Utilities need to clear faults on 12 kV overhead lines and restore supply without sending a crew each time. They want a three-phase vacuum circuit breaker that lives on the pole and works with a separate controller. One plug-in cable brings the controller's commands and 220 V AC supply, and takes back a 600/1 A signal from each phase and a 20/1 A earth-fault signal.

When that supply is dead, a lineman must still open and close the breaker with a hook stick, and read its state from below. It stands in rain, frost and dirt, with little attention. Crews carry it to the pole by hand and hoist it. It hangs under a square cross-arm or stands on a bracket.

| Target or limit | Value |
|---|---|
| Yearly volume | 1,500 |
| Continuous current | 630 A, 50 Hz |
| Breaking; making | 20 kA; 50 kA peak |
| Withstand | 42 kV for 1 min; 75 kV impulse |
| Duty | O – 0.3 s – CO – 180 s – CO; 10,000 operations |
| Line terminals | 280 mm apart; lugs with two M12 bolts, 40 mm apart |
| Air between phases, outside | at least 200 mm |
| Creepage, outside | at least 372 mm (31 mm/kV) |
| Width across the line terminals | at most 1,250 mm |
| Depth, with controls | at most 950 mm |
| Mass | at most 160 kg |
| Control supply | at most 5 A |
| Ready to close again | within 12 s |
| Hook-stick pull | at most 200 N |
| Cross-arm | up to 85 × 85 mm, held at two places 400 mm apart |
| Bracket | M12 bolts, 350 mm across, 360 to 395 mm along |
| Factory cost | at most 1,900 euros |

---

**What a fault and a dead supply ask for**

Two demands shape the drive. After a fault the breaker must open, close 0.3 s later and open again, so both strokes need energy that is already stored. And a lineman must be able to do everything by hand.

Each vacuum interrupter gets a 9 mm gap. A contact spring then takes 3 mm more, and its force rises from 1,130 to 1,690 N. Three of them store 3 × 1,410 N × 3 mm = 12.7 J. The opening spring goes from 360 to 630 N over 30 mm, which is 15 J. Closing therefore costs about 28 J, plus the moving masses.

**Terminals 280 apart on a short tank**

Straight bushings on poles 280 apart would need a tank 290 mm deeper than one with its poles 135 apart. With the controls in front, that makes about 1,050 mm, over the 950 allowed. Straight bushings at 135 would leave only 135 − 35 = 100 mm of air between terminals, and 200 is required.

So the poles stand 135 apart in a tank 470 × 460 mm, and the four outer bushings splay to 280. The terminals, 35 wide, then have 245 mm between them. The bushings leave through the sides, because the cross-arm lies above the lid.

A plain straight insulator with 372 mm of surface would put the end of its terminal about 440 mm from the wall, and the width limit leaves 390. Six sheds shorten the bushing to 328. They give about 295 mm out and back; necks, root and nose add about 180, and the radii take back some 20. That makes about 455 mm.

**Gas instead of air**

The live stem supports are 74 wide. That leaves 61 mm between phases and 55 mm to the front wall, and air needs about 120 mm for a 75 kV impulse. Widening the tank to suit would again break the depth limit. The tank is therefore welded, sealed and filled with SF6 at 0.1 bar above the air outside. Epoxy boxes stand between the phases. The gas only insulates; the arc stays in the vacuum.

**A path for 630 A that strains nothing**

The bushing's copper rod is 18 mm thick: 630 A / 254 mm² = 2.5 A/mm². Slit copper clamps grip the rods and reach the interrupter only through foil packs of 50 × 5 mm. Weld errors and wall movement therefore hardly load the brazed ceramic. An aluminium support holds each interrupter by its fixed stem and passes the contact force to buttresses in the epoxy box.

Copper-chromium contacts, 40 mm across, carry slots of opposite hand that drive the arc round the rim. Three ring transformers sit round the load-side bushing stubs, and an oval one encloses all three phases on the source side.

**Closing energy that can be pulled in by hand**

A solenoid that closes the breaker directly would have to deliver 28 J in about 50 ms, or 560 W. The supply gives 1,100 W at most, so half of it would have to become motion; and with a dead supply nothing would close. A wound spring serves both cases: 670 to 1,530 N over 50 mm is 55 J, about twice the 28 J.

The spring's crank asks for about 30 N m at the cam shaft. A 53 W gear motor gives 14 N m, which a 13:30 chain raises to 32. By hand, a lever turns a 36-tooth ratchet by two teeth a pull, so ten pulls carry the spring past dead centre. The motor winds it again while the breaker is closed, so it stands ready for the quick reclose.

The cost aim settles on one mechanism and one shaft for all three poles, rather than a drive on each. The cam turns the output shaft 36°. Equal cranks and a link turn the main shaft by the same angle, and three insulating rods push 2:1 rockers. An oil buffer takes part of the surplus at the end of closing, and another brakes the opening stroke.

**Holding closed, letting go**

With everything closed the springs load the output lever with about 75 N m. A latch holds it by a roller 55 mm out: 75 / 0.055 = 1.4 kN. No small coil pulls that free, so the latch's tail rests on a notched half shaft, which only has to be turned. The trip coil or the handle does it.

A hook stick could wind the spring and close the breaker onto a crew at work. An eye on the hood therefore stands over the closing ring, and with the handle pulled to open, a padlock goes through both. A shackle with up to 50 mm of room inside lets the handle fall back less than 2° past the middle, and it meets the closing latch only at 6°. Opening stays free.

**One shaft through the gas wall**

Inside the tank, the mechanism would need seals on four shafts: charging lever, control handle and two pointers. Outside, under a hood, only the output shaft crosses the wall. It runs through two lip seals back to back, and the mechanism can be reached without losing gas.

**The tank as frame**

The walls are non-magnetic 304, because ordinary steel round a conductor at 630 A would heat. The bursting disc opens at 0.8 bar, which puts 0.47 × 0.45 m × 80 kPa = 17 kN on an end wall. Evacuation presses harder, with 21 kN inward; the wall's stress under both is still to be worked out. Plain 6.35 mm plate for walls and floor would save the angles there, but still add about 20 kg to the estimated 140 and use up the whole limit. The sheet is 3.42 thick, with pressed ribs in the sides and angles welded inside. Twelve M8 studs hold the lid, at about 1.2 kN each when the disc opens.

**Making 1,500 a year**

- **Tank:** cut and bent sheet, with turned bosses. The rim is drawn in one piece, so no seam crosses the gasket.
- **Levers, cams and plates:** flat shapes cut by laser, then reamed, broached or milled. This volume does not repay forging dies.
- **Bushings:** epoxy gelled round the conductor, then a silicone skin. The splayed ones bend in one plane, where their moulds part.
- **Clamp rings:** 9,000 a year justify die casting, with 2° of draft.
- **Interrupters:** two like ceramic halves and two like arc shields each, so one tool makes both.
- **Half shaft and motor pawl:** investment castings, as arms or a pin stand out of their plane.

Motor, chain, rolling bearings, seals, foil packs, buffers, switches and sockets are bought.

**Order of assembly**

1. Weld and coat the tank; fit seals, feedthrough, valve, disc and transformers.
2. Lower the poles, outer ones first, and nut them to the floor.
3. Push the bushings into the clamps, bolt their rings down, then tighten the clamps.
4. Fit the main shaft and pin the rods.
5. Bolt on the finished mechanism, which the shaft gland centres, and pin the link.
6. Add the dryer, lid, hood, levers, carrying frames and hanger. Evacuate and fill.

**Check against the brief**

- **Volume:** not shown; the hours per breaker have to be worked out.
- **630 A:** to be tested; loss is estimated at 150 W.
- **20 kA, 50 kA peak, 42 kV, 75 kV, duty and 10,000 operations:** to be tested.
- **Terminals:** met, 280 apart, with holes 40 apart for M12.
- **Air between phases:** met, 245 mm.
- **Creepage:** met, about 455 mm.
- **Width:** met, 1,126 mm of 1,250.
- **Depth:** met, 830 mm from the charging lever's ring to the rear terminals.
- **Mass:** to be weighed; estimated at 140 kg.
- **Supply:** not shown. The trip coil draws 220 V / 62 Ω = 3.5 A and the running motor about 0.4 A, but a trip just after closing meets the motor's starting current. That peak must be calculated; above 5 A, the board must delay the motor.
- **Ready again:** met. In normal service the chain wheel turns about 320° at 52°/s, 6.2 s. One rare case sets the motor's speed: if the supply fails early in a charge and the lineman finishes it by hand, the wheel may need a whole turn to catch up with the shaft and 187° more to wind the spring. At 15 rpm these 547° would take 14 s; at the motor's 20 rpm they take 547 / 52 = 10.5 s of the 12 allowed.
- **Hook-stick pull:** to be tested. Charging needs less than 115 N before friction; closing is estimated at 20 N.
- **Weather:** to be tested in rain, frost and dirt.
- **State from below:** two pointers show it; their marks on the hood aren't in the model yet.
- **Carrying and hoisting:** frames and hooks are drawn; their strength needs a calculation.
- **Cross-arm:** met; the bolts leave 92 mm clear, and the clamps are 400 apart.
- **Bracket:** met; slots take 356 to 400 mm along, 350 across.
- **Cost:** not costed. The single mechanism, laser-cut levers and like interrupter halves serve it.

Some weak spots stay open. The motor's rated torque barely exceeds the spring's peak, so it leans on its short-time reserve. A sum with friction is due before release, and may call for a larger motor. The closing, centring and plunger springs have an estimated fatigue margin of only 1.2 to 1.26; if the life test breaks one, it must be redesigned. The padlock can be put on only up at the breaker, and it bars the handle, not the closing coil: the breaker is made safe by pulling the plug, which must stay out, spending the spring on a last closing stroke, opening the breaker and then locking it. The buyer must say whether this routine will do; otherwise the padlock must also cut the coil's circuit. The crew still needs an open disconnector and earths, as a 9 mm vacuum gap doesn't count as isolation. The tank can be opened only in a workshop. SF6 is a strong greenhouse gas, so leak-tightness matters beyond the insulation. The leak rate is untested, a gas gauge has yet to be added, and the buyer must confirm that SF6 is still allowed.

design.py (build123d, millimetres) builds the pieces and their assembly, and ends with product, the parts list, where each made piece names the folder of its shop programs. Its other words: bodies: what moves as one, the first standing still; joins: how the copies of a body hold; joints: a tree, each at 0 in the pose drawn; stops: copies that meet at the end of a range; loops: pins that close a linkage; couples: gears, screws, belts and cables; followers: pushed along until they touch; springs: their two ends; order: each copy with the way it comes from, and how far; show: about six seconds of the product at work; stands: false if it is held, hung or bolted down; mounted: what a wall, door or bench holds; along: threaded on before the wire is fixed; slings: cloth or cord fast to two bodies; yearly: how many are made in a year; spec: the ratings, loads, sizes and flows of such a product; drives: what moves each axis; tools: tool points with their payload; harnesses: wires and cables with their ends, holds and runs, cut to length; fills: oil, gas, sand, potting or vacuum in a vessel, not drawn. Part 1 of 7:

FILE: design.py
"""Outdoor pole-mounted vacuum circuit breaker, 12 kV 630 A 20 kA, in a gas-filled tank."""
import math

from build123d import *


def polar(r, angle):
    return Vector(r * math.cos(math.radians(angle)), r * math.sin(math.radians(angle)))


def heading(v):
    return math.degrees(math.atan2(v.Y, v.X))


def swung(v, angle):
    return Vector(v).rotate(Axis.Z, angle)


def asind(x):
    return math.degrees(math.asin(x))


def beside(pivot, r, angle, gap):
    """The point at radius r that lies gap to the left of an arm's centre line."""
    return pivot + polar(r, angle + asind(gap / r))


# Stock sheet and plate
GA20, GA18, GA16, GA14, GA11, GA10 = 0.91, 1.21, 1.52, 1.9, 3.04, 3.42
PL5, PL6, PL8, PL10, PL13, PL16 = 4.76, 6.35, 7.94, 9.53, 12.7, 15.88
RUN, PRESS, SNUG = 0.05, 0.03, 0.01  # off a running shaft; on a pressed one, which also stops on a shoulder; at a ball bearing
PLATE_OVER = 0.8  # plate may come so much thicker

# Standard fasteners, by thread
PITCH = {3: 0.5, 4: 0.7, 5: 0.8, 6: 1, 8: 1.25, 10: 1.5, 12: 1.75, 14: 1.5, 16: 1.5, 20: 1.5, 48: 1.5}  # fine from 14 on
CLEAR = {3: 3.4, 4: 4.5, 5: 5.5, 6: 6.6, 8: 9, 10: 11, 12: 13.5}
FLATS = {3: 5.5, 4: 7, 5: 8, 6: 10, 8: 13, 10: 16, 12: 18, 14: 21}
HEAD = {4: 2.8, 5: 3.5, 6: 4, 8: 5.3, 10: 6.4, 12: 7.5}
NUT = {3: 2.4, 4: 3.2, 5: 4.7, 6: 5.2, 8: 6.8, 10: 8.4, 12: 10.8}
WASHER = {3: (3.2, 7, 0.5), 4: (4.3, 9, 0.8), 5: (5.3, 10, 1), 6: (6.4, 12, 1.6), 8: (8.4, 16, 1.6), 10: (10.5, 20, 2), 12: (13, 24, 2.5)}
WIDE_WASHER = (6.4, 18, 1.6)
SPRING_WASHER = {3: (3.1, 6.2, 0.8), 4: (4.1, 7.6, 0.9), 5: (5.1, 9.2, 1.2), 6: (6.1, 11.8, 1.6), 8: (8.1, 14.8, 2), 10: (10.2, 18.1, 2.2), 12: (12.2, 21.1, 2.5)}
CONICAL_WASHER = {6: (6.4, 14, 1.5), 8: (8.4, 18, 2), 10: (10.5, 23, 2.5)}  # DIN 6796, pressed flat; on the joints that carry current
SHIM, SHIM_T = {10: 16, 15: 21, 20: 28}, 1  # DIN 988: outside by bore; the thickest of a set that goes down in tenths
STUD_HOLE = {5: 6, 6: 7.5, 8: 9.5}  # with room for a weld stud's scatter
STUD_FLANGE, STUD_FLANGE_T, STUD_RECESS = 13, 0.8, 14
CLIP = {2.3: (6, 0.6), 6: (12, 0.7), 8: (16, 1), 9: (18.5, 1.1)}  # E-clips by groove: outside, thickness
BUSH = {10: (16, 8), 14: (20, 14), 20: (26, 15)}  # flanged bushes by bore: outside, length
BUSH_FLANGE = 3

# Tank. Places on the front are (x, z); a depth is measured from the tank's middle toward the hood.
TANK_W, TANK_D, TANK_R, WALL = 470, 460, 8, GA10
TANK_Z, RIM_Z, BAND_Z = 75, 535, 513
SIDE_X, FRONT = TANK_W / 2, TANK_D / 2
FLOOR_Z = TANK_Z + WALL
SEAM_Y = FRONT - 18  # the two wall sheets are butt welded beside opposite corners
RIM_T, RIM_BEND, RIM_WINDOW = GA11, 3, (TANK_W - 50, TANK_D - 50, 10)
RIM_W, RIM_D, RIM_R, WALL_TOP = TANK_W + 2 * RIM_T, TANK_D + 2 * RIM_T, TANK_R + RIM_T, RIM_Z - RIM_T - RIM_BEND
RIBS, RIB_W, RIB_H, RIB_R = [(398, 340), (358, 284), (318, 284)], 14, 3, 2.5  # height and length of each
FOAM_SHEET, GASKET = 3, 2  # the hood's gasket as cut, and as squeezed down to the studs' collars
GASKET_SHEET, LID_GAP = 6, 4.5  # the lid's
GASKET_W, GASKET_EDGE, GASKET_EYE = 9, 3.5, 22  # its sealing band, its weather band, and the eyes between them
STIFFENER_H, END_STIFFENER_Z, SIDE_STIFFENER_Z = 28, 281, 304  # angles inside the tank, which bear its evacuation and the relief's pressure
LID_Z = RIM_Z + LID_GAP
LID_TOP = LID_Z + GA11
LID_STUD_X, LID_STUD_Y, LID_STUD_MID = 225, 220, 74
STRIP_W, END_NOTCHES, SIDE_NOTCHES = 24, (-190, 190), (-150, -95, 95, 150)
LID_BOSS_X, LIFTING_M, LIFTING_D, LIFTING_H = 130, 8, 20, 8
FOOT_X, FOOT_L, FOOT_TOP, FOOT_SOLE = 140, 450, 35, 50
FOOT_FIXING, FOOT_SLOT_Y, FOOT_SLOT = 350, 189, (36, 14)
EARTH_Y, EARTH_Z, EARTH_L = -200, 100, 50
RELIEF_AT, VALVE_AT, DRYER_AT, DRYER_HOLES = Vector(-90, 335), Vector(-170, 335), Vector(-100, 440), 130  # on the rear wall
RELIEF_D, RELIEF_THREAD, SEAT_H, RELIEF_BAR = 64, 48, 12, 0.8
FEEDTHROUGH_AT, FEEDTHROUGH_HOLE, FEEDTHROUGH_T, FEEDTHROUGH_STUDS = Vector(28, 404), 28, 10, 62
FEEDTHROUGH_PINS, FEEDTHROUGH_ENDS = [polar(9, 45 * k) for k in range(8)], (-15, 20)  # places of its pins; their ends from the wall's inside
FEEDTHROUGH_SEAL, FEEDTHROUGH_GROOVE = (35, 3), 2.3  # O-ring 32 x 3: mean diameter and cord; depth of its groove

# Carrying frames
FRAME_X, FRAME_Y, FRAME_Z, FLAT_W = 383, 210, 443, 22
FRAME_BOLT_X, BRACE_Z, BRACE_TOP_X = 258, 303, 335
BOSS_D, BOSS_L, BOSS_FLAT, BOSS_TAPPED, BOSS_FLARE = 25, 36, 11, 20, 2

# Hanger
HANGER_BOLT_X, HANGER_BOLT_Z = 58, 523
HANGER_BOSS_L, HANGER_FOOT_Z, HANGER_FOOT_W = 24, 507, 152
DECK_W, DECK_Z, DECK_SKIRT, DECK_FRONT, DECK_REAR, DECK_BEND = 204, 630, 30, -318, 264, 4
DECK_WINDOW, DECK_WINDOW_Y = (120, 290), -65
CLAMP_YS, CLAMP_W, CLAMP_D, CLAMP_H = (-298, 102), 134, 30, 48
SWING_X, SWING_Z, SWING_L, KEEPER_DROOPS = 52, 664, 163, (28, 26)
KEEPER_HANG, SWING_OVER = 30, (162, 146)  # a bolt swings over until its washer or its keeper lies on the saddle
SADDLE_PIVOT, SADDLE_TIE, SADDLE_BEND = 10.5, 4, 3.5
HOOK_D, HOOK_START, HOOK_RUNS, HOOK_BENDS = 10, -CLAMP_D - 22, (CLAMP_D + 23, 20, 14), ((15, -29), (17, 144))  # straights; radius and angle of each bend
HOOK_TURNS = (0, 165, 180, 70)  # the hooks swivel; from upright, toward the load side
NAMEPLATE, NAMEPLATE_Z, NAMEPLATE_HOLES = (84, 108), 561.5, (74, 98)

# Bushings
POLE_Z, POLE_PITCH, PALM_PITCH = 192, 135, 280
POLE_YS = (-POLE_PITCH, 0, POLE_PITCH)
ROD_D, ROD_IN, PALM_OUT = 18, 94, 328  # lengths from the outside of the wall
PALM_L, PALM_HOLE, PALM_HOLES = 65, 13, (13, 53)
PALM_W, PALM_T, PALM_BLEND = 1.96 * ROD_D, 0.4 * ROD_D, 1.2 * ROD_D
KNEE, WRIST, ROD_BEND = 60, 230, 27  # corners of a splayed conductor
SPLAY = heading(Vector(WRIST - KNEE, PALM_PITCH - POLE_PITCH))
WALL_HOLE, ROOT_D, KNEE_D, SKIN = 72, 92, 74, 3
COLLAR_D, COLLAR_H, ROD_LEAD = 112, 18, 1
SEAL_GAP, SEAL_GROOVE = 3, (91.6, 102.4)  # depth, inside and outside of the groove for an O-ring 92 x 4
CUSHION, RING_GAP = 0.76, 0.5  # the hard washer under a clamp ring's lip; its lugs stay so far off their bosses, so that the bolts load the collar
STUB_L, SPIGOT_H = 55, 3  # the core's length in the tank, and the spigot that centres it in the wall
KEY_W, KEY_R, KEY_Z = 5, 53, 5  # two notches in the collar take the clamp ring's keys
RING_D, RING_BORE, RING_H, RING_SKIRT = 128, 101, 24, 124
SHED_PITCH, SHED_RS = 23.5, (49, 48, 47, 45.5, 44, 42)  # 456 of creepage at least
NECK_R, NOSE_R, SHED_L = 24, 20.5, 156
SEAM_W, SEAM_H = 0.8, 0.3  # the mould's parting line runs over the sheds on both sides
RING_TILT_Z = 8  # the level about which a clamp ring is tilted round a splayed bushing's knee
NECK_STRAIGHT, NECK_SPLAYED = 63, 45  # where the sheds begin: from the wall; from the knee
LUG_R, RING_BOSS_D, DRAFT = 10, 16, 2
LUG_WEB, LUG_WEB_H, LUG_WEB_ROOT, LUG_WEB_END = 4.4, 9, Vector(56.8, 19), Vector(-8, 10.5)  # two webs under each lug, from the skirt to beside its boss
LUGS_MIDDLE = [(s * 55, t * 64) for s in (-1, 1) for t in (-1, 1)]
LUGS_OUTER = [(0, 84), (-57, -60), (57, -60)]

# Hood and what stands on it
HOOD_W, HOOD_H, HOOD_Z, HOOD_FACE, HOOD_T = 400, 296, 282, 455, GA14
HOOD_CORNER, HOOD_EDGE, HOOD_ROOT = 52, 24, 7
HOOD_FLANGE = (462, 370, 72)
HOOD_AT = Vector(0, HOOD_Z)
HOOD_STUDS = [(x, s * 172) for x in (-123, 0, 123) for s in (-1, 1)] + [(s * 218, z) for z in (-122, 0, 122) for s in (-1, 1)]
HOOD_BOSS = (61, -338)
HAND_AT, OUTPUT_AT, FLAG_AT, CONTROL_AT = Vector(-128, 340), Vector(118, 338), Vector(-42, 224), Vector(32, 214)
SHAFT_FLANGE_D, SHAFT_GASKET, WIPER_GRIP = 74, 1, 0.5
SHAFT_STUDS = [polar(28, a) for a in (90, 210, 330)]
LEVER_DEPTH, LEVER_L, LEVER_W, LEVER_ANGLE, LEVER_STEP, LEVER_KINKS, LEVER_BEND = 499, 241, 25, 149.5, 28, (84, 114), 20
HANDLE_DEPTH, HANDLE_REACH, HANDLE_W, HANDLE_STEP, HANDLE_KINKS, HANDLE_BEND = 477, 128, 30, 9, (14, 32), 12
PULL_RING_D, PULL_RING_WIRE = 52, 5
PADLOCK_EYE, PADLOCK_HOLE, PADLOCK_GAP = (28, 37, 24), (12, 24), 4  # width, reach and leg; the hole and its distance from the hood; room over the closing ring at its highest
HUB_D, HUB_HEX, LEVER_HUB, HANDLE_HUB = 18, 12, 36, 15
POINTER_DEPTH, POINTER_L, POINTER_ANGLE = 471, 105, 207
POINTER_COLLAR = (10.2, 20, 11.5)  # bore, outside, length
FLAG_DEPTH, FLAG_L, FLAG_ANGLE = 467, 72, 250
SOCKET_X, SOCKET_Y, SOCKET_HOLE, SOCKET_SCREWS, SOCKET_FLANGE, SOCKET_BACK = -120, -396, 40, 40, 52, 14
BOX_X, BOX_Y, BOX_W, BOX_Z, BOX_TOP, BOX_SKIRT = -281, -340, 150, 207, 378, 13
BOX_DEEP = -HOOD_W / 2 - BOX_X
BOX_SCREW_X, BOX_SCREW_Y = 18, 45
BOX_WAYS, BOX_STRIP_Z = [(-388, 350), (-392, 250)], 300  # (y, z) of the ways into the side box and out of it

# Poles, along x from the interrupter's moving end
GAP, WIPE, POLE_X = 9, 3, -7  # the last: where that end lies in the tank
BOTTLE_D, BOTTLE_BORE, BOTTLE_L, CAP_H, CAP_T, CAP_HOLE = 72, 62, 120, 10, GA20, 24
CONTACT_D, CONTACT_T, CONTACT_X, SPIGOT_D, SPIGOT_L = 40, 8, 76, 10, 3
STEM_D, STEM_END, STEM_FLAT, BELLOWS_END, BELLOWS_D = 20, -35, 9, 46, (26, 36)
STEM_TAIL_D, STEM_SHOULDER, BELLOWS_CUFF = 17.5, -14.5, 3
GUIDE_D, GUIDE_T, GUIDE_L, CUP_R, STEM_TAPPED = 44, 3, 36, 2.5, 22
CAP_D, SHIELD_D, SHIELD_L, SHIELD_T, SHIELD_HOLE, SHIELD_FLANGE, SHIELD_BEND = 68, 58, 38, 0.76, 50, 70, 2
ENVELOPE_L, FIXED_END, FIXED_TAPPED = BOTTLE_L / 2 - SHIELD_T - CAP_H, BOTTLE_L + 3, 24
STEM_COLLAR = BELLOWS_END + SHIELD_T  # the bellows' shield is brazed against it
FOIL_W, FOIL_T, FOIL_Z, FOIL_BEND, FOIL_BOLT_Z = 50, 5, 141, 10, 163
STEM_CLAMP_L, STEM_CLAMP_W, STEM_CLAMP_ZS, STEM_PINCH_Z, STEM_PAD_SCREWS = 15, 32, (-22, 32), -14.5, [Vector(s * 8, 24) for s in (-1, 1)]
STEM_PAD_X = STEM_SHOULDER - STEM_CLAMP_L
SEAT_X, CONTACT_SPRING = STEM_END - 4, (32, 6, 48)  # outside, wire, fitted length
SPOOL_L, SPOOL_D, TOE_D = 28, 36, 20
SPOOL_X = SEAT_X - CONTACT_SPRING[2] - SPOOL_L / 2
BLOCK_X, BLOCK_L, BLOCK_TOP, BLOCK_SCREW = 155, 28, 210, (7.25, 16)
BLOCK_SLIT, BLOCK_EDGE, BLOCK_BORE, BLOCK_LEG = 1.5, 3, ROD_D + 0.1, 40
LOOP_X, LOOP_W, LOOP_H, LOOP_BEND = POLE_X + FIXED_END, 14.5, 50, 4.5
SUPPORT_X, SUPPORT_W, SUPPORT_TOP, SUPPORT_WELL, SUPPORT_SCREW = LOOP_X + FOIL_T, 74, 16, (26, 9), 20
TRAY_L, TRAY_W, TRAY_FLOOR, TRAY_TOP, TRAY_T, TRAY_END, BUTTRESS = 354, 88, 136, 245, 6, 5, 9
TRAY_STUDS, TRAY_TOE, PIVOT_L = [(s * 70, t * 55) for s in (-1, 1) for t in (-1, 1)], 14, TRAY_W + 8
ROCKER_SHORT, ROCKER_LONG, FORK_GAP, PIVOT_D, PIN_D = 36, 72, 21, 12, 10
ROCKER_AT = Vector(POLE_X + SPOOL_X + (GAP + WIPE) / 2, POLE_Z + ROCKER_SHORT)
ROCKER_ANGLE = 90 - asind((GAP + WIPE) / 2 / ROCKER_SHORT)
ROCKER_TOP, ROCKER_TOE = ROCKER_AT + polar(ROCKER_LONG, ROCKER_ANGLE), ROCKER_AT - polar(ROCKER_SHORT, ROCKER_ANGLE)
CT_CASE, CT_COIL, CT_CORE = (70, 122, 48), (78, 114, 40), (84, 108, 34)  # bore, outside, width
CT_LUG, CT_LUG_T = 74, 10
CT_PIN_D, CT_PIN_L, CT_PIN_SPAN, CT_PIN_R, CT_PIN_ANGLE, CT_PIN_Z = 3, 18, 10, 73, 55, 17  # the terminals stand on the rim, away from the live parts
SOLDER_CUP, SOLDER_CUP_L = 2, 5  # takes a conductor of 1.5 mm2

# Main shaft
MAIN_AT, MAIN_D, MAIN_SWING, JOURNAL, SQUARE = Vector(118, 425), 25, 36, 20, 14
CRANK_R, CRANK_ANGLE, WEIGHT_ARM, WEIGHT_R = 60, 257, 58, 34
CRANK_PIN = MAIN_AT + polar(CRANK_R, CRANK_ANGLE)
PUSH_L, EYE_NECK, INSERT_L = (CRANK_PIN - ROCKER_TOP).length, 21, 24
BEARING_Y, BEARING, HOUSING_T, HOUSING_W, HOUSING_BOLT, SHELF_Z = 163, (20, 47, 14), 18, 76, 30, 397  # self-aligning ball bearings 1204
HOUSING_BORE, HOUSING_DEPTH = BEARING[1] + SNUG, BEARING[2] + 0.4  # the outer rings float between the two lips
HOUSING_LIP, END_TAPPED, INSERT_TAPPED = 36, 18, INSERT_L - 5
DRIVE_R, DRIVE_ANGLE, DRIVE_Y = 50, 198, 183
LINK_GAP = SHIM_T + 0.15
LINK_Y = DRIVE_Y + PL10 + LINK_GAP
OUTPUT_END = LINK_Y + PL6 + LINK_GAP
LONG_GRIP, SHORT_GRIP = 36, 18.3  # each takes two plates at their thickest, and a shim for each
BUFFER_X, BUFFER_RESERVE, BUFFER_SHELF_Z, BUFFER_SHELF_W = 67, 1, 377, 28
BUFFER_Y = DRIVE_Y + PL10 / 2
BUFFER_REACH = FRONT - WALL - BUFFER_Y
BUFFER_TOP = (MAIN_AT + polar(DRIVE_R, DRIVE_ANGLE)).Y - 12

# Spring mechanism; a layer is measured from the rear plate's inner face
POST_L, POST_HOLE, PLATE_GAP = 25, 12, 100  # the bolts have room, as the shaft gland centres the mechanism
GLAND_FLOOR, PILOT_L, SEAL_LEAD = 2, 8.7, (18, 4)  # the cone that leads the output shaft through its seals: small end, length
REAR_FACE = FRONT + POST_L + PL5
FRONT_FACE = PLATE_GAP + PL5
PLATE_SIZE, PLATE_AT = (372, 272, 28), Vector(-1, 281)
POSTS = [Vector(-162, 396), Vector(128, 402), Vector(168, 240), Vector(-160, 168)]
PILLARS, PILLAR_D, HOOK_ROOM = [Vector(-110, 405), Vector(165, 398), Vector(90, 158), Vector(-70, 162)], 16, 7  # the opening spring's tensioner passes through the first
SPRING_PILLAR_D, SPRING_PILLAR_FLAT, TENSIONER_OUT, TENSIONER_L, TENSIONER_HOLE, TENSIONER_EYE = 22, 8, 31, 90, 8.4, (8, 18, 9)
END_PLAY, PILLAR_TAPPED, LEVER_TAPPED = 0.2, 20, 16
SHOULDERS = (BUSH_FLANGE + END_PLAY, PLATE_GAP - BUSH_FLANGE - END_PLAY)
SHIM_LAYER = SHOULDERS[1] - 2 * SHIM_T
RATCHET_LAYER, LATCH_LAYER, SPRING_LAYER, CAM_LAYER, LEVER_LAYER = SHOULDERS[0], 13.2, 26, 36, 47
OPENING_LAYER, TRIP_LAYER, SWITCH_LAYER, AUX_LAYER, CHAIN_LAYER, CRANK_LAYER, CLOSING_LAYER = 80, 80.5, 91.5, 114, 121, 130.5, 169
DOG_LAYER, PAWL_LAYER = CHAIN_LAYER - END_PLAY - PL6, RATCHET_LAYER + PL8 - PL5
HAND_LAYER, TRIP_LATCH_LAYER, RATCHET_SPACER = LATCH_LAYER + PL6 - PL8, CAM_LAYER + 1, CAM_LAYER - RATCHET_LAYER - PL8
LATCH_SPACER, LATCH_COLLAR, PAWL_GRIP = (16, 20, LATCH_LAYER - END_PLAY), LATCH_LAYER + PL6 + SHIM_T + END_PLAY / 2, 14.3
DETENT_CLIP, LOCK_CLIP = RATCHET_LAYER + PL8 + END_PLAY + SHIM_T, LATCH_LAYER + PL6 + END_PLAY + SHIM_T
FEELER_LAYER, FLYWHEEL_LAYER, CENTRING_LAYER = TRIP_LATCH_LAYER + PL8 + END_PLAY / 2 + LATCH_SPACER[2], SHIM_LAYER - PL16, 72.5
CAM_AT, HEX = Vector(28, 320), 22  # the cam shaft turns clockwise; the spring passes dead centre at 180 degrees and overcomes friction from 187 on
CAM_BEARING, CAM_BEARING_RING, CAM_BEARING_PROUD = (20, 42, 12), (46.3, 1.12), 2.06  # 6004 NR: its snap ring lies on the plate's inner face
DROP, CHARGED = 186.5, 194  # the feeler begins to drop, and stops the motor; the closing latch holds, before the shaft has gathered speed
RISE = [(196, 0), (214, 0.58), (245, 0.58), (292, 0)]  # the cam's angle and its slope: even until the contacts touch, then easing as they are pressed home; the long dwell gives the trip latch its time
CAM_SWING, STOP_SWING = MAIN_SWING + 0.7, MAIN_SWING + 1.7  # the cam lifts the output lever past its latch, and stays short of its stop
DWELL_END, LET_DOWN = 330, 1  # from that angle the cam falls so far to its tip, and sets the lever gently on the latch
HEX_HOLE = HEX + RUN  # a hexagon broach cuts over its size
ROUND_SPACER, HEX_SPACER = (21, 27), (26, 30)  # tubes over a journal and over the hexagon
ROLLER_R, ROLLER_ARM, ROLLER_ANGLE = 11, 66, 172
ROLLER = (12, 2 * ROLLER_R, LEVER_LAYER - CAM_LAYER - 2 * END_PLAY)
CAM_ROLLER = (12, 24, 9.8)  # needle roller
CAM_ROLLER_R = CAM_ROLLER[1] / 2
BRAKE_AT, BRAKE_D, BRAKE_ARM, BRAKE_SWING = Vector(-66, 288), 16, polar(71, 44), 11.4  # a second cam and this lever spend the closing spring's surplus in a buffer; drawn at full lift
BRAKE_RISE = [(276, 0), (284, 0.17), (344, 0.17), (352, 0)]
ANVIL, ANVIL_R, BRAKE_PILLAR_D, BRAKE_PILLAR_FLAT, BRAKE_PILLAR_OUT = polar(55, 77.7), 8, 25, 10, 42  # the lever's end that strikes the buffer; the pillar that holds it
BRAKE_WAY = heading(ANVIL) + 90 - BRAKE_SWING / 2
BRAKE_PILLAR, BRAKE_CAM_LAYER = BRAKE_AT + ANVIL + polar(BRAKE_PILLAR_OUT, BRAKE_WAY), FLYWHEEL_LAYER - PL13
BRAKE_LAYER = BRAKE_CAM_LAYER - 2 - PL13
HOLD_ARM, HOLD_ANGLE, OPENING_ARM, OPENING_ANGLE = 55, 336, 48, 108
TEETH, TOOTH_ROOT, TOOTH_TIP, DRIVE_TOOTH, HOLD_TOOTH = 36, 53, 58, 142, 202  # the load draws both pawls into the teeth, over the whole stroke
IDLE_TEETH, IDLE_W, IDLE_WEB = (17, 20), 7.938, 2.6  # between these teeth the drive pawl's track is blank, so that the lever idles at full charge; a web of them stays for the holding pawl
DRIVE_LASH, HOLD_LASH = 3.2, 0.05  # degrees of the wheel: while the one pawl holds, the other has room to drop in
HAND_SWING, HAND_ARM, HAND_ANGLE, RETURN_ARM, RETURN_ANGLE = 40, 38, 250, 40, 100
PAWL_AT, DETENT_AT = HAND_AT + polar(HAND_ARM, HAND_ANGLE), Vector(-23, 255)
AXLE_AT, AXLE_D = Vector(100, 255), 15
CATCH_R, CATCH_ROLLER, CATCH_SEAT, CATCH_BITE = 39, (10, 19, 9.8), 9, 4  # the needle roller on the ratchet wheel; how far the closing latch reaches past its middle
CATCH_DRAW = 2  # the hook leans so many degrees, so that the load draws it in
STRIKER_WAY, STRIKER_KNEE, STRIKER_SET, STRIKER_BEND = 245, 68, 15, 13  # the closing latch's tail is bent out to the coil's axis
STRIKER_W, STRIKER_L, STRIKER_R = 10, 23, 8
STRIKER = polar(STRIKER_KNEE + polar(STRIKER_L, STRIKER_SET).X, STRIKER_WAY)
CATCH_ANGLE = heading(AXLE_AT - CAM_AT) - 90 + asind(CATCH_R / (AXLE_AT - CAM_AT).length)
LATCH_SWING, TAIL_R, TAIL_ANGLE, TAIL_GAP = 11, 60, 280, 0.8
LATCH_OVER = 2.5  # the trip latch runs on so much further, and its rebound stays clear of the half shaft
HALF_D, HALF_RELIEF, HALF_SWING, HALF_OVER = 12, 0.5, 17, 5  # the flat lies past the axis; degrees from latched to let go, and beyond
HALF_AT, HALF_HUB, HALF_HUB_END = AXLE_AT + polar(TAIL_R, TAIL_ANGLE), 16, TRIP_LAYER + PL6 + 3
CONTROL_SWING, NOSE, CLOSE_FINGER, TRIP_FINGER, TRIP_FINGER_ANGLE = 15, 5, 25, 52, -21
FREE_TRAVEL, CENTRING_WAYS, CENTRING_SPAN = 6, (280, 30), 54  # degrees of the handle before its finger meets the closing latch; the two springs that pull it to the middle
TRIP_NOSE = CONTROL_AT + polar(TRIP_FINGER, TRIP_FINGER_ANGLE + CONTROL_SWING) - HALF_AT
TRIP_ARMS = [(36, heading(TRIP_NOSE) - asind(2 * NOSE / TRIP_NOSE.length) + HALF_OVER), (36, 264), (30, 35)]  # to the finger, the coil and the stop, the spring
TRIP_ROOTS, TRIP_PAD = (NOSE, 7, NOSE), (21, 28)  # the arms' half widths at the hub; the pad's ends along the second
COIL_L, COIL_W, COIL_H, COIL_AXIS, COIL_STROKE, COIL_HOLES, COIL_PIN = 44, 30, 37, 22.5, 10, [Vector(0, s * 20) for s in (-1, 1)], 9.5
LATCH_HEEL, LATCH_ARM_R = 45, 6
CLOSE_COIL_AT = AXLE_AT + STRIKER - Vector(STRIKER_R + 0.8 + COIL_PIN + COIL_L / 2, 1.5)
TRIP_COIL_AT = HALF_AT + Vector(1 + COIL_STROKE + COIL_PIN + COIL_L / 2, -24)
CAM_BASE = (OUTPUT_AT + polar(ROLLER_ARM, ROLLER_ANGLE) - CAM_AT).length - CAM_ROLLER_R
FLYWHEEL_R, FLYWHEEL_STEP, FEELER_ARM, FEELER_D, FEELER_TOE, FLAG_FINGER = 50, 14, 87, 8, polar(123, 193), 28
AXLE_SPAN = (CAM_AT - AXLE_AT).length
FEELER_PIN = polar(FEELER_ARM, heading(CAM_AT - AXLE_AT) + 90 - asind((AXLE_SPAN**2 + FEELER_ARM**2 - (FLYWHEEL_R + FEELER_D / 2) ** 2) / (2 * AXLE_SPAN * FEELER_ARM)))
SWITCH_CAM_R, SWITCH_LIFT, SWITCH_BUTTON, SWITCH_HOLES = 13, 1.7, Vector(6.3, 10.75), [Vector(-11.1, 5.15), Vector(11.1, -5.15)]
SWITCH_AT = FLAG_AT - Vector(0, SWITCH_CAM_R) - SWITCH_BUTTON
CHAIN_PITCH, CHAIN_ROLLER, CHAIN_LINKS, WHEEL_TEETH, PINION_TEETH = 9.525, 6.35, 60, 30, 13  # 06B-1
CHAIN_SPAN, CHAIN_ANGLE = 181.5, 208
MOTOR_AT, MOTOR_D = CAM_AT + polar(CHAIN_SPAN, CHAIN_ANGLE), 64
MOTOR_SCREWS = [polar(25, a) for a in (0, 120, 240)]
DOG_ROOT, DOG_TIP, DOG_ANGLE, WHEEL_SEAT = 16.5, 21, 218, 25  # the chain wheel runs loose, and drives the cam shaft by a pawl and a dog
CLUTCH_AT, CLUTCH_TAIL, CLUTCH_PEG, WHEEL_PEG = polar(30.5, 270), polar(35.5, 297), polar(27, 235), polar(28, 182)  # from the cam shaft: that pawl's pivot, its tail, the ends of its spring
CLUTCH_GATE, CLUTCH_SWING, LIFTER_R, CLUTCH_OUT = 8, 15, 53, (183, 195, 211)  # the wheel's angles at which the lifter meets the tail, has thrown the pawl out, and lets it go
CLUTCH_PIN_LAYER = DOG_LAYER + PL6 - 2 * END_PLAY - 14
LIFTER_SCREWS = [polar(47, heading(CLUTCH_TAIL) - a) for a in CLUTCH_OUT[::2]]
THROW, CLOSING_ANGLE, CLOSING_PIN, ANCHOR_R = 25, 12, 14, 204
CRANK_PROUD = 1.2  # past the cam shaft's end, so that the end bolt clamps crank, spacer and dog when their plates are at their thinnest
ANCHOR_AT, THROW_AT = CAM_AT - polar(ANCHOR_R, CLOSING_ANGLE), CAM_AT + polar(THROW, CLOSING_ANGLE)
STRUT_EYE, STRUT_SEAT, STRUT_BORE, STRUT_ROD, STRUT_SLEEVE, STRUT_FLOOR = 16, 20, 16, 147, 122, 24  # the closing spring's guide; lengths from each eye
STRUT_D, ADJUSTER_M, ADJUSTER_SEAT, ADJUSTER_BACK, ADJUSTER_END = 30, 20, 44, 10, 56  # the nut on the rod sets the closing speed
STRUT_VENT, STRUT_CLIP = 4, CLOSING_LAYER + STRUT_EYE / 2 + END_PLAY / 2
KEEPER_AT, KEEPER_FLAT, KEEPER_SCREW = 112, 5.3, (4, 10)  # a set screw in the sleeve runs along a flat of the rod, and keeps the spring caged when the guide is taken off
CAM_FIXING, BRAKE_FIXING, LATCH_FIXING = [Vector(20, -22), Vector(46, 5)], [polar(21, 145), polar(21, 215)], Vector(5, -21)  # holes that hold the cams and the trip latch while their rims are milled
LEVER_ROOT, LEVER_TIP, LEVER_STOP_D, LEVER_STOP_R = 18, 10, 14, 32
PEG_D, PEG_NECK, PEG_TIP = 5, 3.5, 4.75  # the last: from the neck's middle to the peg's end
STOP_D, SMALL_SPAN, LONG_SPAN, RETURN_SPAN = 6, 48, 58, 90
HAND_D, CONTROL_D, HAND_EYE_R, RETURN_ARM_R, PRONG_R, CONTROL_STOP = 18, 16, 12, 9, 7, (34, 155)
CLOSING_SPRING = (44, 6, ANCHOR_R + THROW - STRUT_SEAT - ADJUSTER_SEAT)  # outside, wire, fitted length
OPENING_RUN = OUTPUT_AT + polar(OPENING_ARM, OPENING_ANGLE) - PILLARS[0]
OPENING_ANCHOR = PILLARS[0] + OPENING_RUN.normalized() * (TENSIONER_OUT + 0.15)
OPENING_SPRING = (33, 4.5, (PILLARS[0] + OPENING_RUN - OPENING_ANCHOR).length + (PIN_D + 4.5) / 2)  # over its hooks' centre lines
RETURN_SPRING, TRIP_SPRING, CENTRING_SPRING, SMALL_SPRING, LONG_SPRING, FLAG_SPRING, CLUTCH_SPRING = [(d, wire, span + PEG_NECK + wire) for d, wire, span in (
    (10, 1.2, RETURN_SPAN), (10, 1.4, SMALL_SPAN), (14, 1.8, CENTRING_SPAN), (7, 0.7, SMALL_SPAN), (7, 0.8, LONG_SPAN), (8.5, 1.1, LONG_SPAN), (6.3, 0.6, (WHEEL_PEG - CLUTCH_PEG).length))]
PAWL_PEG, DETENT_PEG, CLOSING_PEG, LATCH_PEG, FLAG_PEG = Vector(43, 19), Vector(-22, 7), Vector(30, 0), Vector(44, 1), polar(18, 65)  # from each pivot
LOCK_SWING, LOCK_PROP, LOCK_TAIL, LOCK_THREAD = 20, 35, 46, 17  # with the breaker closed, the interlock's prop stands over the closing latch's arm
LOCK_AT, LOCK_ANGLE = AXLE_AT + CLOSING_PEG + Vector(0, LATCH_ARM_R + 0.6 + LOCK_PROP), 270 + LOCK_SWING
LOCK_PEG, LOCK_LOBE, LOCK_LOBE_R = polar(20, LOCK_ANGLE), polar(32, 250), 8
AUX_SCREW, AUX_WELLS, AUX_DECKS = 32, (44, 26), (18, 29, 40, 51)
STRIP_AT, STRIP_HOLES, STRIP_POLES, STRIP_PITCH, STRIP_ROWS, STRIP_TOP = Vector(-2, 176), 104, 12, 7.62, 11, 10
BOARD, BOARD_CORNER, BOARD_AT, BOARD_HOLES = (100, 70, 1.6), 2, Vector(118, 245), (92, 62)

# Closing and trip solenoids, along the stroke from the frame's middle
CORE_D, CORE_MOUTH, CORE_END, CORE_THREAD, CONE_D, CONE_ANGLE, CONE_L = 16, 1, COIL_L / 2 + 5, 8, 12.5, 60, 6.5
PLUNGER_TIP, PLUNGER_BACK = CORE_MOUTH + CONE_L - COIL_STROKE, -COIL_L / 2 - COIL_STROKE - 1
PUSH_PIN_D, PUSH_PIN_SEAT, PUSH_PIN_GROOVE = 3, 8, 2.3
PLUNGER_SPRING, PLUNGER_SPRING_BORE = (4.3, 0.4, 21), 4.6  # outside, wire, fitted length
BOBBIN_L, BOBBIN_CHEEK, WINDING = COIL_L - 2 * GA10 - END_PLAY, 33, (19, 29, 31.8)  # the winding's bore, outside and length
WINDING_ROOT, WRAP_T = 0.5, 0.5
COIL_OHMS, WINDINGS = {"closing": 120, "trip": 62}, {"closing": "Coil winding", "trip": "Trip coil winding"}  # on rectified current
RECTIFIER_W, RECTIFIER_H, RECTIFIER_HOLE, RECTIFIER_PITCH, RECTIFIER_TOP = 15.2, 6.3, 3.8, 10.8, 12  # bridge KBPC610, as sold, with its leads cropped

# Wiring
BRIDGE_L, BRIDGE_W, BRIDGE_H, BRIDGE_TOP = 46, 10, 7, 16
MOUNT_L, MOUNT_W, MOUNT_H, MOUNT_FLOOR = 16, 10, 8, 3
LOOM_Z, SIDE_TIES = 295, (-198, -68, 62)  # the transformers' wires run along the tank's walls
WALL_TIES = [(Vector(140, LOOM_Z), 0), (Vector(-100, LOOM_Z), 0), (Vector(FEEDTHROUGH_AT.X, 335), 90)]  # inside the front wall: place, direction
LEAD_TIES = [(Vector(-45, 395), 15), (Vector(-125, 362), 15)]  # outside it, behind the rear plate
PLATE_TIES = [(Vector(x, z), a) for x, z, a in ((-88, 182, 0), (52, 201, 0), (106, 180, 0), (177, 215, 90), (177, 290, 90))]  # on the front plate
PASS_AT, PASS_BUSHING = Vector(70, 166), (19, 14, 4.8)  # the way through the front plate; hole, bore and panel of its bushing
GLAND_M, GLAND_FLATS, GLAND_L, GLAND_SEAL, GLAND_GRIP = 16, 20, 22, 8, 7.7  # cable gland M16 x 1.5; its seal's length, and its bore as squeezed
CT_SOCKET_AT, CT_SOCKET, CT_SOCKET_EARS, CT_SOCKET_NOSE = Vector(-172, BOX_WAYS[0][1]), (26, 30, 40), [Vector(0, s * 21) for s in (-1, 1)], (24, 8)  # on the front plate, facing the side box
CT_SOCKET_AXIS, CT_SOCKET_ENTRY = -BOX_WAYS[0][0] - REAR_FACE - FRONT_FACE, Vector(-5, 0)
CT_PLUG_D, CT_PLUG_L, CT_PLUG_HOLE = 30, 44, 37
LOOM_LAYER, EARTH_SCREW = 55, Vector(-168, 192)
BOND_STUDS = [shaft + Vector(72, 45) for shaft in (MAIN_AT, OUTPUT_AT)]  # inside the front wall, for the straps that earth the shafts

# The control cable comes coiled and tied to the source side frame; it is taken down and plugged in on site
CABLE_D, CABLE_COIL_R, CABLE_COIL_Y, CABLE_GAP = 12, 100, -75, 0.3
CABLE_LIE = Vector((PL5 + CABLE_D) / 2 + CABLE_GAP, CABLE_D / 2 + CABLE_GAP)  # two turns lie on each side of the frame's bar, and one under it
CABLE_LIES = [Vector(-CABLE_LIE.X, CABLE_LIE.Y), -CABLE_LIE, Vector(0, -FLAT_W / 2 - CABLE_LIE.Y), Vector(CABLE_LIE.X, -CABLE_LIE.Y), CABLE_LIE]
PLUG_D, PLUG_L, PLUG_RING, PLUG_YS = 52, 72, 20, (30, 115)
TIE_W, TIE_T, TIE_HEAD = 4.8, 1.3, (5.6, 8, 7.9)

# Buffer, as sold
BUFFER_D = 14  # body thread
BUFFER_PITCH = 1.5  # its pitch
BUFFER_L = 77  # body length
BUFFER_STROKE = 12  # stroke
BUFFER_ROD = 4.8  # rod diameter
BUFFER_CAP = 10  # button diameter
BUFFER_CH = 5  # button height

# Lip seal, as sold
LIP_D = 20  # shaft diameter
LIP_OD = 35  # outer diameter, of the housing's bore
LIP_W = 7  # width
LIP_DUST = 0  # dust lips: 0 for type A, 1 for type AS

# Brass standoff, as sold
BRASS_M = 3  # both threads, major diameter
BRASS_PITCH = 0.5  # thread pitch
BRASS_L = 10  # length of the hexagon, the height that it gives
BRASS_STUD = 6  # stud length
BRASS_AF = 5.5  # width across flats
BRASS_DEPTH = 6  # female thread depth


# ---- Shared features

LOW = (Align.CENTER, Align.CENTER, Align.MIN)
HIGH = (Align.CENTER, Align.CENTER, Align.MAX)
CUT = Mode.SUBTRACT


def corners(w, h):
    return [Vector(s * w / 2, t * h / 2) for s in (-1, 1) for t in (-1, 1)]


def pair(at, span):
    return [at + Vector(s * span / 2, 0) for s in (-1, 1)]


def outline(*points):
    """A polygon; a third number on a point rounds that corner."""
    flat = [(p.X, p.Y) if isinstance(p, Vector) else p for p in points]
    if sum(p[0] * q[1] - q[0] * p[1] for p, q in zip(flat, flat[1:] + flat[:1])) < 0:
        flat.reverse()
    with BuildSketch() as sketch:
        Polygon(*[p[:2] for p in flat], align=None)
        for p in flat:
            if len(p) == 3:
                fillet(sketch.vertices().sort_by_distance((p[0], p[1], 0))[0], p[2])
    return sketch.sketch


def folded(points, t, r):
    """The section of sheet t thick along a centre line, bent to the inside radius r."""
    line = [Vector(p) for p in points]
    ways = [(q - p).normalized() for p, q in zip(line, line[1:])]
    sides = {1: [], -1: []}
    for p, a, b in zip(line, ways[:1] + ways, ways + ways[-1:]):
        mitre = swung(a + b, 90) * (t / 2 / (1 + a.dot(b)))
        for side, edge in sides.items():
            q, turn = p + mitre * side, a.cross(b).Z * side
            edge.append((q.X, q.Y) if abs(turn) < 1e-6 else (q.X, q.Y, r if turn > 0 else r + t))
    return outline(*sides[-1], *sides[1][::-1])


def arm(p, r1, q, r2):
    """Adds two circles and their tangents to the open sketch."""
    p, q = Vector(p), Vector(q)
    way, lean = heading(q - p), 90 - asind((r1 - r2) / (q - p).length)
    a, b, c, d = p + polar(r1, way - lean), q + polar(r2, way - lean), q + polar(r2, way + lean), p + polar(r1, way + lean)
    add(Face(Wire([Edge.make_line(a, b), Edge.make_three_point_arc(b, q + polar(r2, way), c), Edge.make_line(c, d), Edge.make_three_point_arc(d, p - polar(r1, way), a)])))


def holes(d, *places):
    """Cuts round holes in the open sketch."""
    with Locations(*(places or [(0, 0)])):
        Circle(d / 2, mode=CUT)


def bore(d, z0, z1, *places):
    """Drills along z in the open part."""
    with Locations(*[Vector(p) + Vector(0, 0, min(z0, z1)) for p in places or [(0, 0)]]):
        Cylinder(d / 2, abs(z1 - z0), align=LOW, mode=CUT)


def cross_bore(d, start, way, depth):
    """Drills from a point along any direction in the open part."""
    with Locations(Plane(origin=start, z_dir=way)):
        Cylinder(d / 2, depth, align=LOW, mode=CUT)


def turn(*points, mode=Mode.ADD):
    """Revolves a profile of (radius, z) into the open part."""
    revolve(Plane.XZ * outline(*points), Axis.Z, mode=mode)


def steps(z, *runs, edge=0.5):
    """Turns a stepped shaft from z through runs of (diameter, z at its end), with chamfered ends."""
    points = []
    for d, end in runs:
        points += [(d / 2, z), (d / 2, end)]
        z = end
    (r0, z0), (r1, z1) = points[0], points[-1]
    turn((0, z0), (r0 - edge, z0), (r0, z0 + edge), *points[1:-1], (r1, z1 - edge), (r1 - edge, z1), (0, z1))


def double_d(d, flats):
    with BuildSketch() as sketch:
        Circle(d / 2)
        Rectangle(d + 2, flats, mode=Mode.INTERSECT)
    return sketch.sketch


def across_flats(flats, sides):
    with BuildSketch() as sketch:
        RegularPolygon(flats / 2, sides, major_radius=False, rotation=45 * (sides == 4))
    return sketch.sketch


def mill_to(section, z0, z1, angle=0):
    """Mills the open shaft down to a section between two heights."""
    with BuildSketch(Plane.XY.offset(z0)) as waste:
        Circle(30)
        add(section, rotation=angle, mode=CUT)
    extrude(waste.sketch, z1 - z0, mode=CUT)


def make_tube(inside, outside, length):
    with BuildPart() as tube:
        Cylinder(outside / 2, length, align=LOW)
        bore(inside, 0, length)
    return tube.part


def make_spring(outside, wire, length):
    return make_tube(outside - 2 * wire, outside, length)


def make_hooked_spring(outside, wire, length):
    """The coils as a tube, and a loop at each end up to its wire's middle."""
    mean = outside - wire
    with BuildPart() as spring:
        with Locations((0, 0, 0.8 * mean)):
            add(make_spring(outside, wire, length - 1.6 * mean))
        with Locations((0, 0, mean / 2), (0, 0, length - mean / 2)):
            add(Rot(90, 0, 0) * Pos(0, 0, -wire / 2) * make_spring(outside, wire, wire))
        Box(2 * outside, 2 * outside, length, align=LOW, mode=Mode.INTERSECT)
    return spring.part


def make_cup(d, height, t, hole):
    with BuildPart() as cup:
        revolve(Plane.XZ * folded([(hole / 2, t / 2), (d / 2 - t / 2, t / 2), (d / 2 - t / 2, height)], t, CUP_R), Axis.Z)
    return cup.part


def make_boss(d, length, thread, depth):
    with BuildPart() as boss:
        steps(0, (d, length))
        bore(thread, length - depth, length)
    return boss.part


# ---- Tank


def make_tank_wall(*openings):
    """One sheet from seam to seam: an end wall with its openings, each (diameter, place), and the ribbed side to its right."""
    x, y = SIDE_X - WALL / 2, WALL / 2 - FRONT
    with BuildPart() as wall:
        extrude(Plane.XY.offset(FLOOR_Z) * folded([(-x, -SEAM_Y), (-x, y), (x, y), (x, SEAM_Y)], WALL, TANK_R - WALL), WALL_TOP - FLOOR_Z)
        for face, mode in ((SIDE_X, Mode.ADD), (SIDE_X - WALL, CUT)):  # pressed ribs
            with BuildSketch(Plane.YZ.offset(face)):
                for z, length in RIBS:
                    with Locations((0, z)):
                        SlotOverall(length, RIB_W + 2 * RIB_H)
            extrude(amount=RIB_H, taper=45, mode=mode)
        fillet(wall.edges().filter_by_position(Axis.Z, RIBS[-1][0] - RIB_W, RIBS[0][0] + RIB_W), RIB_R)
        for pole in POLE_YS:
            cross_bore(WALL_HOLE, (SIDE_X, pole, POLE_Z), (-1, 0, 0), WALL)
        for d, at in openings:
            cross_bore(d, (at.X, -FRONT, at.Y), (0, 1, 0), WALL)
    return wall.part


def make_tank_shell():
    return make_tank_wall((30, OUTPUT_AT), (FEEDTHROUGH_HOLE, FEEDTHROUGH_AT))


def make_tank_rear_wall():
    return make_tank_wall(*[(d, Vector(-at.X, at.Y)) for d, at in ((40, RELIEF_AT), (8, VALVE_AT))])


def make_tank_floor():
    with BuildPart() as floor:
        with BuildSketch():
            RectangleRounded(TANK_W, TANK_D, TANK_R)
        extrude(amount=WALL)
    return floor.part


def rim_form(inset):
    """All that lies under the rim's outside (inset 0) or inside (inset one thickness)."""
    with BuildPart() as form:
        with BuildSketch(Plane.XY.offset(-inset)):
            RectangleRounded(RIM_W - 2 * inset, RIM_D - 2 * inset, RIM_R - inset)
        extrude(amount=BAND_Z - RIM_Z - 5 + inset)
        fillet(form.edges().group_by(Axis.Z)[-1], RIM_BEND + RIM_T - inset)
    return form.part

def make_rim_flange():
    """A drawn frame that caps the walls; the gasket lies on z = 0."""
    with BuildPart() as rim:
        add(rim_form(0))
        add(rim_form(RIM_T), mode=CUT)
        split(bisect_by=Plane.XY.offset(BAND_Z - RIM_Z))
        with BuildSketch():
            RectangleRounded(*RIM_WINDOW)
        extrude(amount=-RIM_T, mode=CUT)
    return rim.part


LID_CORNERS = corners(2 * LID_STUD_X, 2 * LID_STUD_Y)
LID_MIDDLES = corners(2 * LID_STUD_X, 2 * LID_STUD_MID) + corners(2 * LID_STUD_MID, 2 * LID_STUD_Y)


def make_lid_gasket():
    """A sealing band inside the studs, narrow enough for them to squeeze, and a weather band at the edge; eight eyes join them."""
    w, d, r = RIM_WINDOW
    with BuildPart() as gasket:
        with BuildSketch():
            RectangleRounded(TANK_W, TANK_D, TANK_R)
            RectangleRounded(TANK_W - 2 * GASKET_EDGE, TANK_D - 2 * GASKET_EDGE, STUD_FLANGE / 2, mode=CUT)
            RectangleRounded(w + 2 * GASKET_W, d + 2 * GASKET_W, r + GASKET_W)
            with Locations(*LID_MIDDLES):
                Rectangle(GASKET_EYE, GASKET_EYE)
            Rectangle(TANK_W, TANK_D, mode=Mode.INTERSECT)
            RectangleRounded(w, d, r, mode=CUT)
            holes(STUD_FLANGE, *LID_MIDDLES)
        extrude(amount=GASKET_SHEET)
    return gasket.part


def make_stiffener(length):
    """An angle that stands on a wall, y = 0, by the edge of its web; the web's corners clear the tank's bends"""
    mid, end, clear = WALL / 2, length / 2, 5
    with BuildPart() as stiffener:
        extrude(Plane.YZ * folded([(0, mid), (STIFFENER_H - mid, mid), (STIFFENER_H - mid, STIFFENER_H)], WALL, TANK_R - WALL), end, both=True)
        chamfer(stiffener.edges().filter_by(Axis.Z).group_by(Axis.Y)[0], clear)
    return stiffener.part


def make_end_stiffener():
    return make_stiffener(TANK_W - 2 * WALL - 0.5)


def make_side_stiffener():
    return make_stiffener(TANK_D - 2 * WALL - 0.5)


def make_lid_stiffener():
    return make_stiffener(RIM_WINDOW[0] - 4)


def make_lid():
    with BuildPart() as lid:
        with BuildSketch():
            RectangleRounded(TANK_W, TANK_D, TANK_R)
            holes(STUD_HOLE[8], *LID_CORNERS, *LID_MIDDLES)
        extrude(amount=GA11)
    return lid.part


def make_lid_strip(reach, joggled, notches):
    """Presses the lid's edge; a side strip steps up over the end strips."""
    end, mid = reach + STRIP_W / 2, PL5 / 2
    half = [(reach - 34, mid), (reach - 18, mid + PL5), (end, mid + PL5)] if joggled else [(end, mid)]
    with BuildPart() as strip:
        extrude(Plane.XZ * folded([(-x, z) for x, z in half[::-1]] + half, PL5, 6), STRIP_W / 2, both=True)
        bore(CLEAR[8], 0, 2 * PL5, *[(x, 0) for x in (-reach, -LID_STUD_MID, LID_STUD_MID, reach)])
        bore(16, 0, PL5, *[(x, -STRIP_W / 2 - 4) for x in notches])
    return strip.part


def make_end_strip():
    return make_lid_strip(LID_STUD_X, False, END_NOTCHES)


def make_side_strip():
    return make_lid_strip(LID_STUD_Y, True, SIDE_NOTCHES)


def make_foot():
    mid = PL5 / 2
    with BuildPart() as foot:
        extrude(Plane.XZ * folded([(FOOT_SOLE, mid), (mid, mid), (mid, TANK_Z - mid), (FOOT_TOP, TANK_Z - mid)], PL5, 6), FOOT_L / 2, both=True)
        fillet(foot.edges().filter_by(Axis.Z).group_by(Axis.X)[-1], 8)
        with BuildSketch():  # for M12 bolts
            with Locations(*[(FOOT_FIXING / 2 - FOOT_X, s * FOOT_SLOT_Y) for s in (-1, 1)]):
                SlotOverall(*FOOT_SLOT, rotation=90)
        extrude(amount=PL5, mode=CUT)
    return foot.part


def make_hanger_boss():
    return make_boss(20, HANGER_BOSS_L, 12, HANGER_BOSS_L)


def flared_foot(d):
    """The profile with which a welded boss blends into the wall."""
    return [(d / 2 + BOSS_FLARE, 0), (d / 2 + BOSS_FLARE, 0.5), (d / 2, BOSS_FLARE + 0.5)]


def make_frame_boss():
    with BuildPart() as boss:
        turn((0, 0), *flared_foot(BOSS_D), (BOSS_D / 2, BOSS_L - 1), (BOSS_D / 2 - 1, BOSS_L), (0, BOSS_L))
        with Locations((BOSS_FLAT + 5, 0, 0)):
            Box(10, BOSS_D, BOSS_L, align=LOW, mode=CUT)
        cross_bore(10, (BOSS_FLAT, 0, FRAME_BOLT_X - SIDE_X), (-1, 0, 0), BOSS_TAPPED)
    return boss.part


def make_ring_boss():
    r, length = RING_BOSS_D / 2, COLLAR_H - RING_GAP
    with BuildPart() as boss:
        turn((0, 0), *flared_foot(RING_BOSS_D), (r, length - 0.5), (r - 0.5, length), (0, length))
        bore(8, 0, length)
    return boss.part


def make_mechanism_post():
    return make_boss(22, POST_L, 10, POST_L)


def make_earth_boss():
    return make_boss(BOSS_D, EARTH_L, 12, 25)


def make_relief_seat():
    return make_boss(RELIEF_D, SEAT_H, RELIEF_THREAD, SEAT_H)


def make_valve_seat():
    return make_boss(26, SEAT_H, 14, SEAT_H)


def make_carrying_frame():
    x, y, root = FRAME_X - PL5 / 2, FRAME_Y - PL5 / 2, SIDE_X + 6
    with BuildPart() as frame:
        extrude(folded([(root, -y), (x, -y), (x, y), (root, y)], PL5, 5), FLAT_W / 2, both=True)
        cross_bore(CLEAR[10], (FRAME_BOLT_X, -FRAME_Y, 0), (0, 1, 0), 2 * FRAME_Y)
    return frame.part


BRACE_RUN = Vector(BRACE_TOP_X - FRAME_BOLT_X, FRAME_Z - BRACE_Z)


def make_frame_brace():
    half = [(-13, FLAT_W / 2, 10), (BRACE_RUN.length + 4, FLAT_W / 2, 3)]
    with BuildPart() as brace:
        with BuildSketch():
            add(outline(*half, *[(x, -y, r) for x, y, r in half[::-1]]))
            holes(CLEAR[10])
        extrude(amount=PL5)
    return brace.part


def make_shaft_gland():
    """Takes two lip seals 20 x 35 x 7 back to back, and the mechanism's pilot ring in the same bore"""
    seat, mouth = LIP_OD / 2, POST_L - 1
    with BuildPart() as gland:
        turn((10.5, -WALL), (14.9, -WALL), (14.9, 0), (23, 0), (23, mouth), (seat + 0.7, mouth), (seat, mouth - 2), (seat, GLAND_FLOOR), (10.5, GLAND_FLOOR))
    return gland.part


def make_pilot_ring():
    """Sits on the output shaft's rear bush, centres it in the gland and keeps the seals in"""
    with BuildPart() as ring:
        steps(0, (LIP_OD - RUN, PILOT_L))
        bore(BUSH[JOURNAL][0], 0, PILOT_L)
    return ring.part


def make_wall_bracket(width, reach, leg, t, d, places):
    """An angle: the leg lies on a wall at y = 0, the shelf lies on z = 0 and reaches along y"""
    with BuildPart() as bracket:
        extrude(Plane.YZ * folded([(t / 2, leg), (t / 2, t / 2), (reach, t / 2)], t, 1.5 * t), width / 2, both=True)
        bore(d, 0, t, *places)
    return bracket.part


def make_bearing_shelf():
    reach = FRONT - WALL - BEARING_Y
    return make_wall_bracket(2 * HOUSING_BOLT + 12, reach + 2, 75, PL8, 6, [(s * HOUSING_BOLT, reach - HOUSING_T / 2) for s in (-1, 1)])


def make_buffer_shelf():
    return make_wall_bracket(BUFFER_SHELF_W, BUFFER_REACH + 16, 60, PL8, BUFFER_D, [(0, BUFFER_REACH)])


def make_buffer_gusset():
    """One at each side of the buffer's shelf; it stands on the rear wall's stiffener"""
    reach, top = BUFFER_REACH + 16, BUFFER_SHELF_Z - END_STIFFENER_Z
    with BuildPart() as gusset:
        extrude(outline((0, 0), (STIFFENER_H - TANK_R, 0), (reach, top - 12, 5), (reach, top, 3), (0, top)), WALL)
    return gusset.part


def make_lifting_nut():
    """Takes an eye bolt for lifting the lid or the hood off."""
    r = LIFTING_D / 2
    with BuildPart() as nut:
        turn((0, 0), (r + 3.5, 0), (r + 3.5, 1), (r, 3.5), (r, LIFTING_H - 1), (r - 1, LIFTING_H), (0, LIFTING_H))
        bore(LIFTING_M, 0, LIFTING_H)
    return nut.part


# ---- Hanger


def make_hanger_plate(rear):
    """Its origin lies between the two bolts."""
    top, foot, wide = DECK_Z - GA10 - HANGER_BOLT_Z, HANGER_FOOT_Z - HANGER_BOLT_Z, DECK_W / 2 - GA10
    half = [(HANGER_FOOT_W / 2, foot, 5), (HANGER_FOOT_W / 2, top)] if rear else [(HANGER_FOOT_W / 2, foot, 5), (wide, top - 12), (wide, top - 5), (wide - 5, top)]
    with BuildPart() as plate:
        with BuildSketch():
            add(outline(*half, *[(-p[0], *p[1:]) for p in half[::-1]]))
            holes(CLEAR[12], (-HANGER_BOLT_X, 0), (HANGER_BOLT_X, 0))
            if rear:
                with Locations((0, 45)):
                    RectangleRounded(76, 52, 18, mode=CUT)
            else:
                holes(3.2, *[p + Vector(0, NAMEPLATE_Z - HANGER_BOLT_Z) for p in corners(*NAMEPLATE_HOLES)])
                holes(3.5, *[p + Vector(0, 58) for p in corners(110, 70)])
        extrude(amount=GA10)
    return plate.part


def make_front_hanger_plate():
    return make_hanger_plate(False)


def make_rear_hanger_plate():
    return make_hanger_plate(True)
